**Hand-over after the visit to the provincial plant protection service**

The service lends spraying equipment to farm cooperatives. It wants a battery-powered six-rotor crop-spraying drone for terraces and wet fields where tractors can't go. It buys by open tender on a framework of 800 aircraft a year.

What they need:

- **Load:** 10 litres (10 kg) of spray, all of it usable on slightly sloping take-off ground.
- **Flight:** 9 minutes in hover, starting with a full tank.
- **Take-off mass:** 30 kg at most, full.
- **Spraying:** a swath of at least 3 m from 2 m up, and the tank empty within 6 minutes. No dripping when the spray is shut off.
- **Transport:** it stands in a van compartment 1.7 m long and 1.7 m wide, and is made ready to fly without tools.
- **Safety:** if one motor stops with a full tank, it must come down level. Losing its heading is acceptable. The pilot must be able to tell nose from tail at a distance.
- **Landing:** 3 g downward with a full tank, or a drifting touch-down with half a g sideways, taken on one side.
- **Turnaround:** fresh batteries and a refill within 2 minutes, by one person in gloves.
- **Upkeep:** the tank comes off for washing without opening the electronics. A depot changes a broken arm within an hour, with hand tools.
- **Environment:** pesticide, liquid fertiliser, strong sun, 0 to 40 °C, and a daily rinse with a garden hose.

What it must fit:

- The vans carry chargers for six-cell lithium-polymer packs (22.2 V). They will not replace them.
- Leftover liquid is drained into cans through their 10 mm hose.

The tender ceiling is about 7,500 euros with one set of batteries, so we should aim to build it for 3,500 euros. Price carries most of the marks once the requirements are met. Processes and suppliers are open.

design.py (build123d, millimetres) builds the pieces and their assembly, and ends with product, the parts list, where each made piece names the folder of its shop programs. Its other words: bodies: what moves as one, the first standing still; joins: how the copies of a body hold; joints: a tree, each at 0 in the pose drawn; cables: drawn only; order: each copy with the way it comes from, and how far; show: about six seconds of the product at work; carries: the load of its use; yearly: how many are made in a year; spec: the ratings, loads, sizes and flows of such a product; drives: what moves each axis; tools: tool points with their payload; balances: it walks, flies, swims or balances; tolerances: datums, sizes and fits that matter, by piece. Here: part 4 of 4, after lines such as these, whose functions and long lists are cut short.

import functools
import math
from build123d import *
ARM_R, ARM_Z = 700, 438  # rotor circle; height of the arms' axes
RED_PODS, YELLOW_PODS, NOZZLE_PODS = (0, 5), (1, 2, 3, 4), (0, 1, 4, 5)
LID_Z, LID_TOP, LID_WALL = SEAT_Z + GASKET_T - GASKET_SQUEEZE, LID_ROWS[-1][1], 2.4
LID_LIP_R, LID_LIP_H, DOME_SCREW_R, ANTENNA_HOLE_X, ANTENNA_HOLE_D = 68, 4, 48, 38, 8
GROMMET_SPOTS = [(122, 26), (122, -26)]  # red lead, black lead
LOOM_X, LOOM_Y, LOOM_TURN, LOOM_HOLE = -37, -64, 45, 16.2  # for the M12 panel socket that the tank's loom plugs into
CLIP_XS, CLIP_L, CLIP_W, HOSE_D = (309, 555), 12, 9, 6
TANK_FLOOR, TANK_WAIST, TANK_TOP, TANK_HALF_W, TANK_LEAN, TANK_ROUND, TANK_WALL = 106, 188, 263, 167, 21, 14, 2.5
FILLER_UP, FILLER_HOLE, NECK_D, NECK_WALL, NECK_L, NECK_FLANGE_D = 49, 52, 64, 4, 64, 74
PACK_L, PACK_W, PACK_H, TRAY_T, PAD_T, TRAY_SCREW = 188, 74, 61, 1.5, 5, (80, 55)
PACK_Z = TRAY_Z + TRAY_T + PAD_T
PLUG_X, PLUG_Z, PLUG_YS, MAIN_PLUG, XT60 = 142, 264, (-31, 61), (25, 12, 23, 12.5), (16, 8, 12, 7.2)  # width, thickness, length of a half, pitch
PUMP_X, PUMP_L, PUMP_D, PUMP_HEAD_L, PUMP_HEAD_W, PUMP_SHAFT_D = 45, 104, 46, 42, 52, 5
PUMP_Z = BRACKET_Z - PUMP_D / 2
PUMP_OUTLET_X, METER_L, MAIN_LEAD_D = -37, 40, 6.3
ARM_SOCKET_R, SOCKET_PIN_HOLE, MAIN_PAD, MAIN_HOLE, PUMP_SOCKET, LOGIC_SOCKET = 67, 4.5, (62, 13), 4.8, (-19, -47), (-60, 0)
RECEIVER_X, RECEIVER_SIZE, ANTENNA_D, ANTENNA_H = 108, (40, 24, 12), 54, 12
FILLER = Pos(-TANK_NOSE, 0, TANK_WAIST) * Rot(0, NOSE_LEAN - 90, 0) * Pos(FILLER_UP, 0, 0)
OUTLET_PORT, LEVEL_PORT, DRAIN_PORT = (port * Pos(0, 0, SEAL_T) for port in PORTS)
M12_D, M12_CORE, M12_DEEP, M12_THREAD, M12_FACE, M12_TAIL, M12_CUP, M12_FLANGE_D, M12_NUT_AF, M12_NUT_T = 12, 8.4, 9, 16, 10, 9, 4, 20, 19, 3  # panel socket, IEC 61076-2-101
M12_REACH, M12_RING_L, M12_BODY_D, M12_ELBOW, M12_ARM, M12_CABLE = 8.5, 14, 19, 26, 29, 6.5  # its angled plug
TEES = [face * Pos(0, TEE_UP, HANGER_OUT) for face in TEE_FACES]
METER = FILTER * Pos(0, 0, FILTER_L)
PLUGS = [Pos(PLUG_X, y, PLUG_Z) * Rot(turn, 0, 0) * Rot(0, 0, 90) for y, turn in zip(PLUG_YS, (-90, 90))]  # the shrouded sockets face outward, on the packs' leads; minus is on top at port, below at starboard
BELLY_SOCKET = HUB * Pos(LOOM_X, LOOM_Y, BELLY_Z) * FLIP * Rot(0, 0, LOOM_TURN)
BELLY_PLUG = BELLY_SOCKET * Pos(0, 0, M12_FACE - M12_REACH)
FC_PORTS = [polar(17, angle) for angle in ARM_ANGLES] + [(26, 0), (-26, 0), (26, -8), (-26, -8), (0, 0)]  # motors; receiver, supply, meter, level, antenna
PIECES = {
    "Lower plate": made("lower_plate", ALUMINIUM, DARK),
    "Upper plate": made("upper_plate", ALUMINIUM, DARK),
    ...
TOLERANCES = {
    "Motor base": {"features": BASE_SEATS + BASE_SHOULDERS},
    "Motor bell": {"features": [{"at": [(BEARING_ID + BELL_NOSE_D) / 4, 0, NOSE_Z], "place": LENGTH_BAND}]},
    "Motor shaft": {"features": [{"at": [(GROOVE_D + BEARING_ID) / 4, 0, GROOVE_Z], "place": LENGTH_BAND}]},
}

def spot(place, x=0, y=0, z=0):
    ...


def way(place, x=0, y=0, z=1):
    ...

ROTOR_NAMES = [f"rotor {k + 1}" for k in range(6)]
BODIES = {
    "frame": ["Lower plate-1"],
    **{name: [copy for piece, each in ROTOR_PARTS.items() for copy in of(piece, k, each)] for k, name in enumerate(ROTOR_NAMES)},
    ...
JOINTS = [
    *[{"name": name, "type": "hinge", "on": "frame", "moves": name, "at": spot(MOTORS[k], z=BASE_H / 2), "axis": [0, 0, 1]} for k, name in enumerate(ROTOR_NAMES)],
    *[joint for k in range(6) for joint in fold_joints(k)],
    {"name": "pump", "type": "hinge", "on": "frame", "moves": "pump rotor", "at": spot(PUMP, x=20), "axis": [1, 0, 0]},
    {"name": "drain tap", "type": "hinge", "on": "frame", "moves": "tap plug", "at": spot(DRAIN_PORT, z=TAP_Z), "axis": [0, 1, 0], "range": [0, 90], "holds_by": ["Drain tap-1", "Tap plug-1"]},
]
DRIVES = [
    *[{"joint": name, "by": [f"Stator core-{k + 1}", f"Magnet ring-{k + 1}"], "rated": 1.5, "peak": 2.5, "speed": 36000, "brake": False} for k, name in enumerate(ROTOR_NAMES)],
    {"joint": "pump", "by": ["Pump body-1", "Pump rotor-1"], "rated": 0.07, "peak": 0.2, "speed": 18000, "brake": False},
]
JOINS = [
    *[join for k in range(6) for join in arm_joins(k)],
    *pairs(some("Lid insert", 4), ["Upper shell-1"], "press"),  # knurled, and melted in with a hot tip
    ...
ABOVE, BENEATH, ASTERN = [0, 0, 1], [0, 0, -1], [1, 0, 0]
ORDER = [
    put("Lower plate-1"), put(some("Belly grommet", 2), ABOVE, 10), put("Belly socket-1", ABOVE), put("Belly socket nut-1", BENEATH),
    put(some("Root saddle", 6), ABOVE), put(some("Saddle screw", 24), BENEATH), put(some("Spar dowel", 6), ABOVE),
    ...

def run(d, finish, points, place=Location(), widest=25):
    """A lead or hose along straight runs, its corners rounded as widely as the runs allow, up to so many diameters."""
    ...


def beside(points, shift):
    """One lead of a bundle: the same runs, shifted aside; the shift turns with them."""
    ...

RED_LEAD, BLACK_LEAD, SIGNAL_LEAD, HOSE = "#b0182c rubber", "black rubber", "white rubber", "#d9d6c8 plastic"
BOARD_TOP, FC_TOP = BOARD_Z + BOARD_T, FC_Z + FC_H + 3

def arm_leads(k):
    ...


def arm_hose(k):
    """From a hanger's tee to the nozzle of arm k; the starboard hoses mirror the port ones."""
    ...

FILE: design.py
def riser(n, start):
    """From the pump's tee up the tank's side to a hanger's tee."""
    side = 1 if n else -1
    round_tank = [[-100, side * 132, 112], [-116, side * 168, 180], [-100, side * 166, 235]]
    return run(HOSE_D, HOSE, [*start, *round_tank, spot(TEES[n], y=-48, z=6), spot(TEES[n], y=-12, z=6)])


def loom(d, off, start, end):
    """One of the tank's three leads: to the belly socket inside, and from its plug round the tank's port side, in one sleeve."""
    inside = run(d, BLACK_LEAD, [*start, (LOOM_X + off[0], LOOM_Y + off[1], start[-1][2]), spot(BELLY_SOCKET * Rot(0, 0, -LOOM_TURN), off[0], -off[1], -M12_TAIL - M12_CUP)])
    path = [*[spot(BELLY_PLUG, M12_ARM + out, 0, M12_ELBOW) for out in (-M12_D, 0, 24)], (-24, -102, 304), (-84, -128, 280), (-76, -184, 204), (-50, -176, 142), (-16, -146, 104)]
    return [inside, run(d, BLACK_LEAD, [*beside(path, way(BELLY_PLUG, 0, *off)), *end], widest=100 / d)]


def battery_leads():
    half, pitch, face, arch, exit_z = MAIN_PLUG[2], MAIN_PLUG[3], PACK_L / 2, BOARD_TOP + 22, PACK_Z + 42
    minus, plus = ([spot(plug, x=pole * pitch / 2)[2] for plug in PLUGS] for pole in (-1, 1))  # heights of the poles, port and starboard
    leads = [run(MAIN_LEAD_D, BLACK_LEAD, [(PLUG_X, PLUG_YS[0] + half, plus[0]), (PLUG_X, PLUG_YS[1] - half, minus[1])])]  # joins the packs in series
    for n, (side, main, main_z, (x0, y0)) in enumerate(((-1, BLACK_LEAD, minus[0], GROMMET_SPOTS[1]), (1, RED_LEAD, plus[1], GROMMET_SPOTS[0]))):
        inner, outer, pad = PLUG_YS[n] - side * half, PLUG_YS[n] + side * half, (MAIN_PAD[0], side * MAIN_PAD[1])
        leads.append(run(MAIN_LEAD_D, main, [(PLUG_X, inner, main_z), (PLUG_X, inner - side * 19, main_z), (PLUG_X + side * 6, inner - side * 19, 305), (x0, y0, 350), (x0, y0, arch), (*pad, arch), (*pad, BOARD_TOP)]))
        for finish, z in ((BLACK_LEAD, minus[n]), (RED_LEAD, plus[n])):  # the pack's own two leads
            start, reach, rise, turn = (44, 36, 22, outer + side * 54) if z > PLUG_Z else (58, 30, 6, outer + side * 66)
            leads.append(run(MAIN_LEAD_D, finish, [(face, side * start, exit_z), (face + reach, side * start, exit_z), (face, turn, z + rise), (PLUG_X, turn, z), (PLUG_X, outer, z)]))
    return leads


def signal(d, port, *points):
    x, y = FC_PORTS[port]
    return run(d, SIGNAL_LEAD, [(x, y, FC_TOP), *points])


TEE_END = METER * Pos(0, 0, METER_L)

CABLES = [
    *battery_leads(),
    *[lead for k in range(6) for lead in arm_leads(k)],
    signal(2, 6, (FC_PORTS[6][0], 0, 469), (RECEIVER_X - RECEIVER_SIZE[1] / 2, 0, 469)),
    signal(2.5, 7, (FC_PORTS[7][0], 0, 452), (*LOGIC_SOCKET, 452), (*LOGIC_SOCKET, BOARD_TOP)),
    signal(2.5, 10, (0, 0, 475), (-65, 40, 482), (-65, -45, 490), (ANTENNA_HOLE_X + 2, -45, 498), (ANTENNA_HOLE_X + 2, 0, 510), (ANTENNA_HOLE_X + 2, 0, ARM_Z + LID_TOP + 7), (ANTENNA_D / 2, 0, ARM_Z + LID_TOP + 7)),  # with slack to lift the lid
    *loom(4, (1.1, 0), [(*PUMP_SOCKET, BOARD_TOP), (*PUMP_SOCKET, 420)], [(30, -95, 92), (PUMP_X + 25, -60, PUMP_Z), (PUMP_X + 25, 0.5 - PUMP_D / 2, PUMP_Z)]),
    *loom(1.5, (-1.8, 1.2), [(*FC_PORTS[9], FC_TOP), (*FC_PORTS[9], 455)], [(-60, -70, 92), (-150, -30, 88), (-150, 0, 89), spot(LEVEL_PORT, z=33)]),
    *loom(1.5, (-1.8, -1.2), [(*FC_PORTS[8], FC_TOP), (*FC_PORTS[8], 458)], [(-24, -80, 101), (-24, 60, 102), spot(METER, x=-32, z=16), spot(METER, x=-13, z=16)]),
    riser(0, [spot(TEE_END, -12, 0, 14), spot(TEE_END, -90, 0, 14), [-142, 30, 100], [-132, -70, 100]]),
    riser(1, [spot(TEE_END, z=24), spot(TEE_END, z=30), spot(TEE_END, z=54), [-45, 158, 92]]),
    *[arm_hose(k) for k in NOZZLE_PODS],
]
SPIN = {name: -1 if k % 2 else 1 for k, name in enumerate(ROTOR_NAMES)}

product = {
    "name": "Six-rotor crop sprayer",
    "yearly": 800,
    "pieces": PIECES,
    "bodies": BODIES,
    "joins": JOINS,
    "joints": JOINTS,
    "drives": DRIVES,
    "tolerances": TOLERANCES,
    "tools": [{"on": "Tank-1", "at": [0, 0, TANK_WAIST], "payload_kg": 10}],
    "balances": True,
    "cables": CABLES,
    "order": ORDER,
    "carries": [{"on": ["Tank-1"], "newtons": 100}],
    "show": [
        {"move": {name: 360 * turn for name, turn in SPIN.items()}, "seconds": 1.5},
        {"light": True, "seconds": 0.5},
        {"move": {**{name: 2160 * turn for name, turn in SPIN.items()}, "pump": 1440}, "seconds": 4, "steady": True},
    ],
    "spec": {
        "grams": 15100,
        "volts": 44.4, "watts": 3800, "run_hours": 0.15,  # hovering with a full tank
        "loads": [{"in": "Tank-1", "bar": 0.02}, {"in": "Pump body-1", "bar": 5}, {"on": "Motor mount-1", "newtons": 85, "way": ABOVE}, {"on": "Tank-1", "newtons": 470, "way": BENEATH}, {"on": "Tank-1", "newtons": 230, "way": [0, 1, 0]}],  # the vented tank; the pump; full thrust; a landing at 3 g, and its drift
        "flows": [{"of": "water", "bar": 0.02, "in": spot(FILLER, z=NECK_L - 5), "out": spot(DRAIN_PORT, z=22), "open": {"drain tap": 90}, "shut": {"drain tap": 0}, "bore": 6}],
    },
}
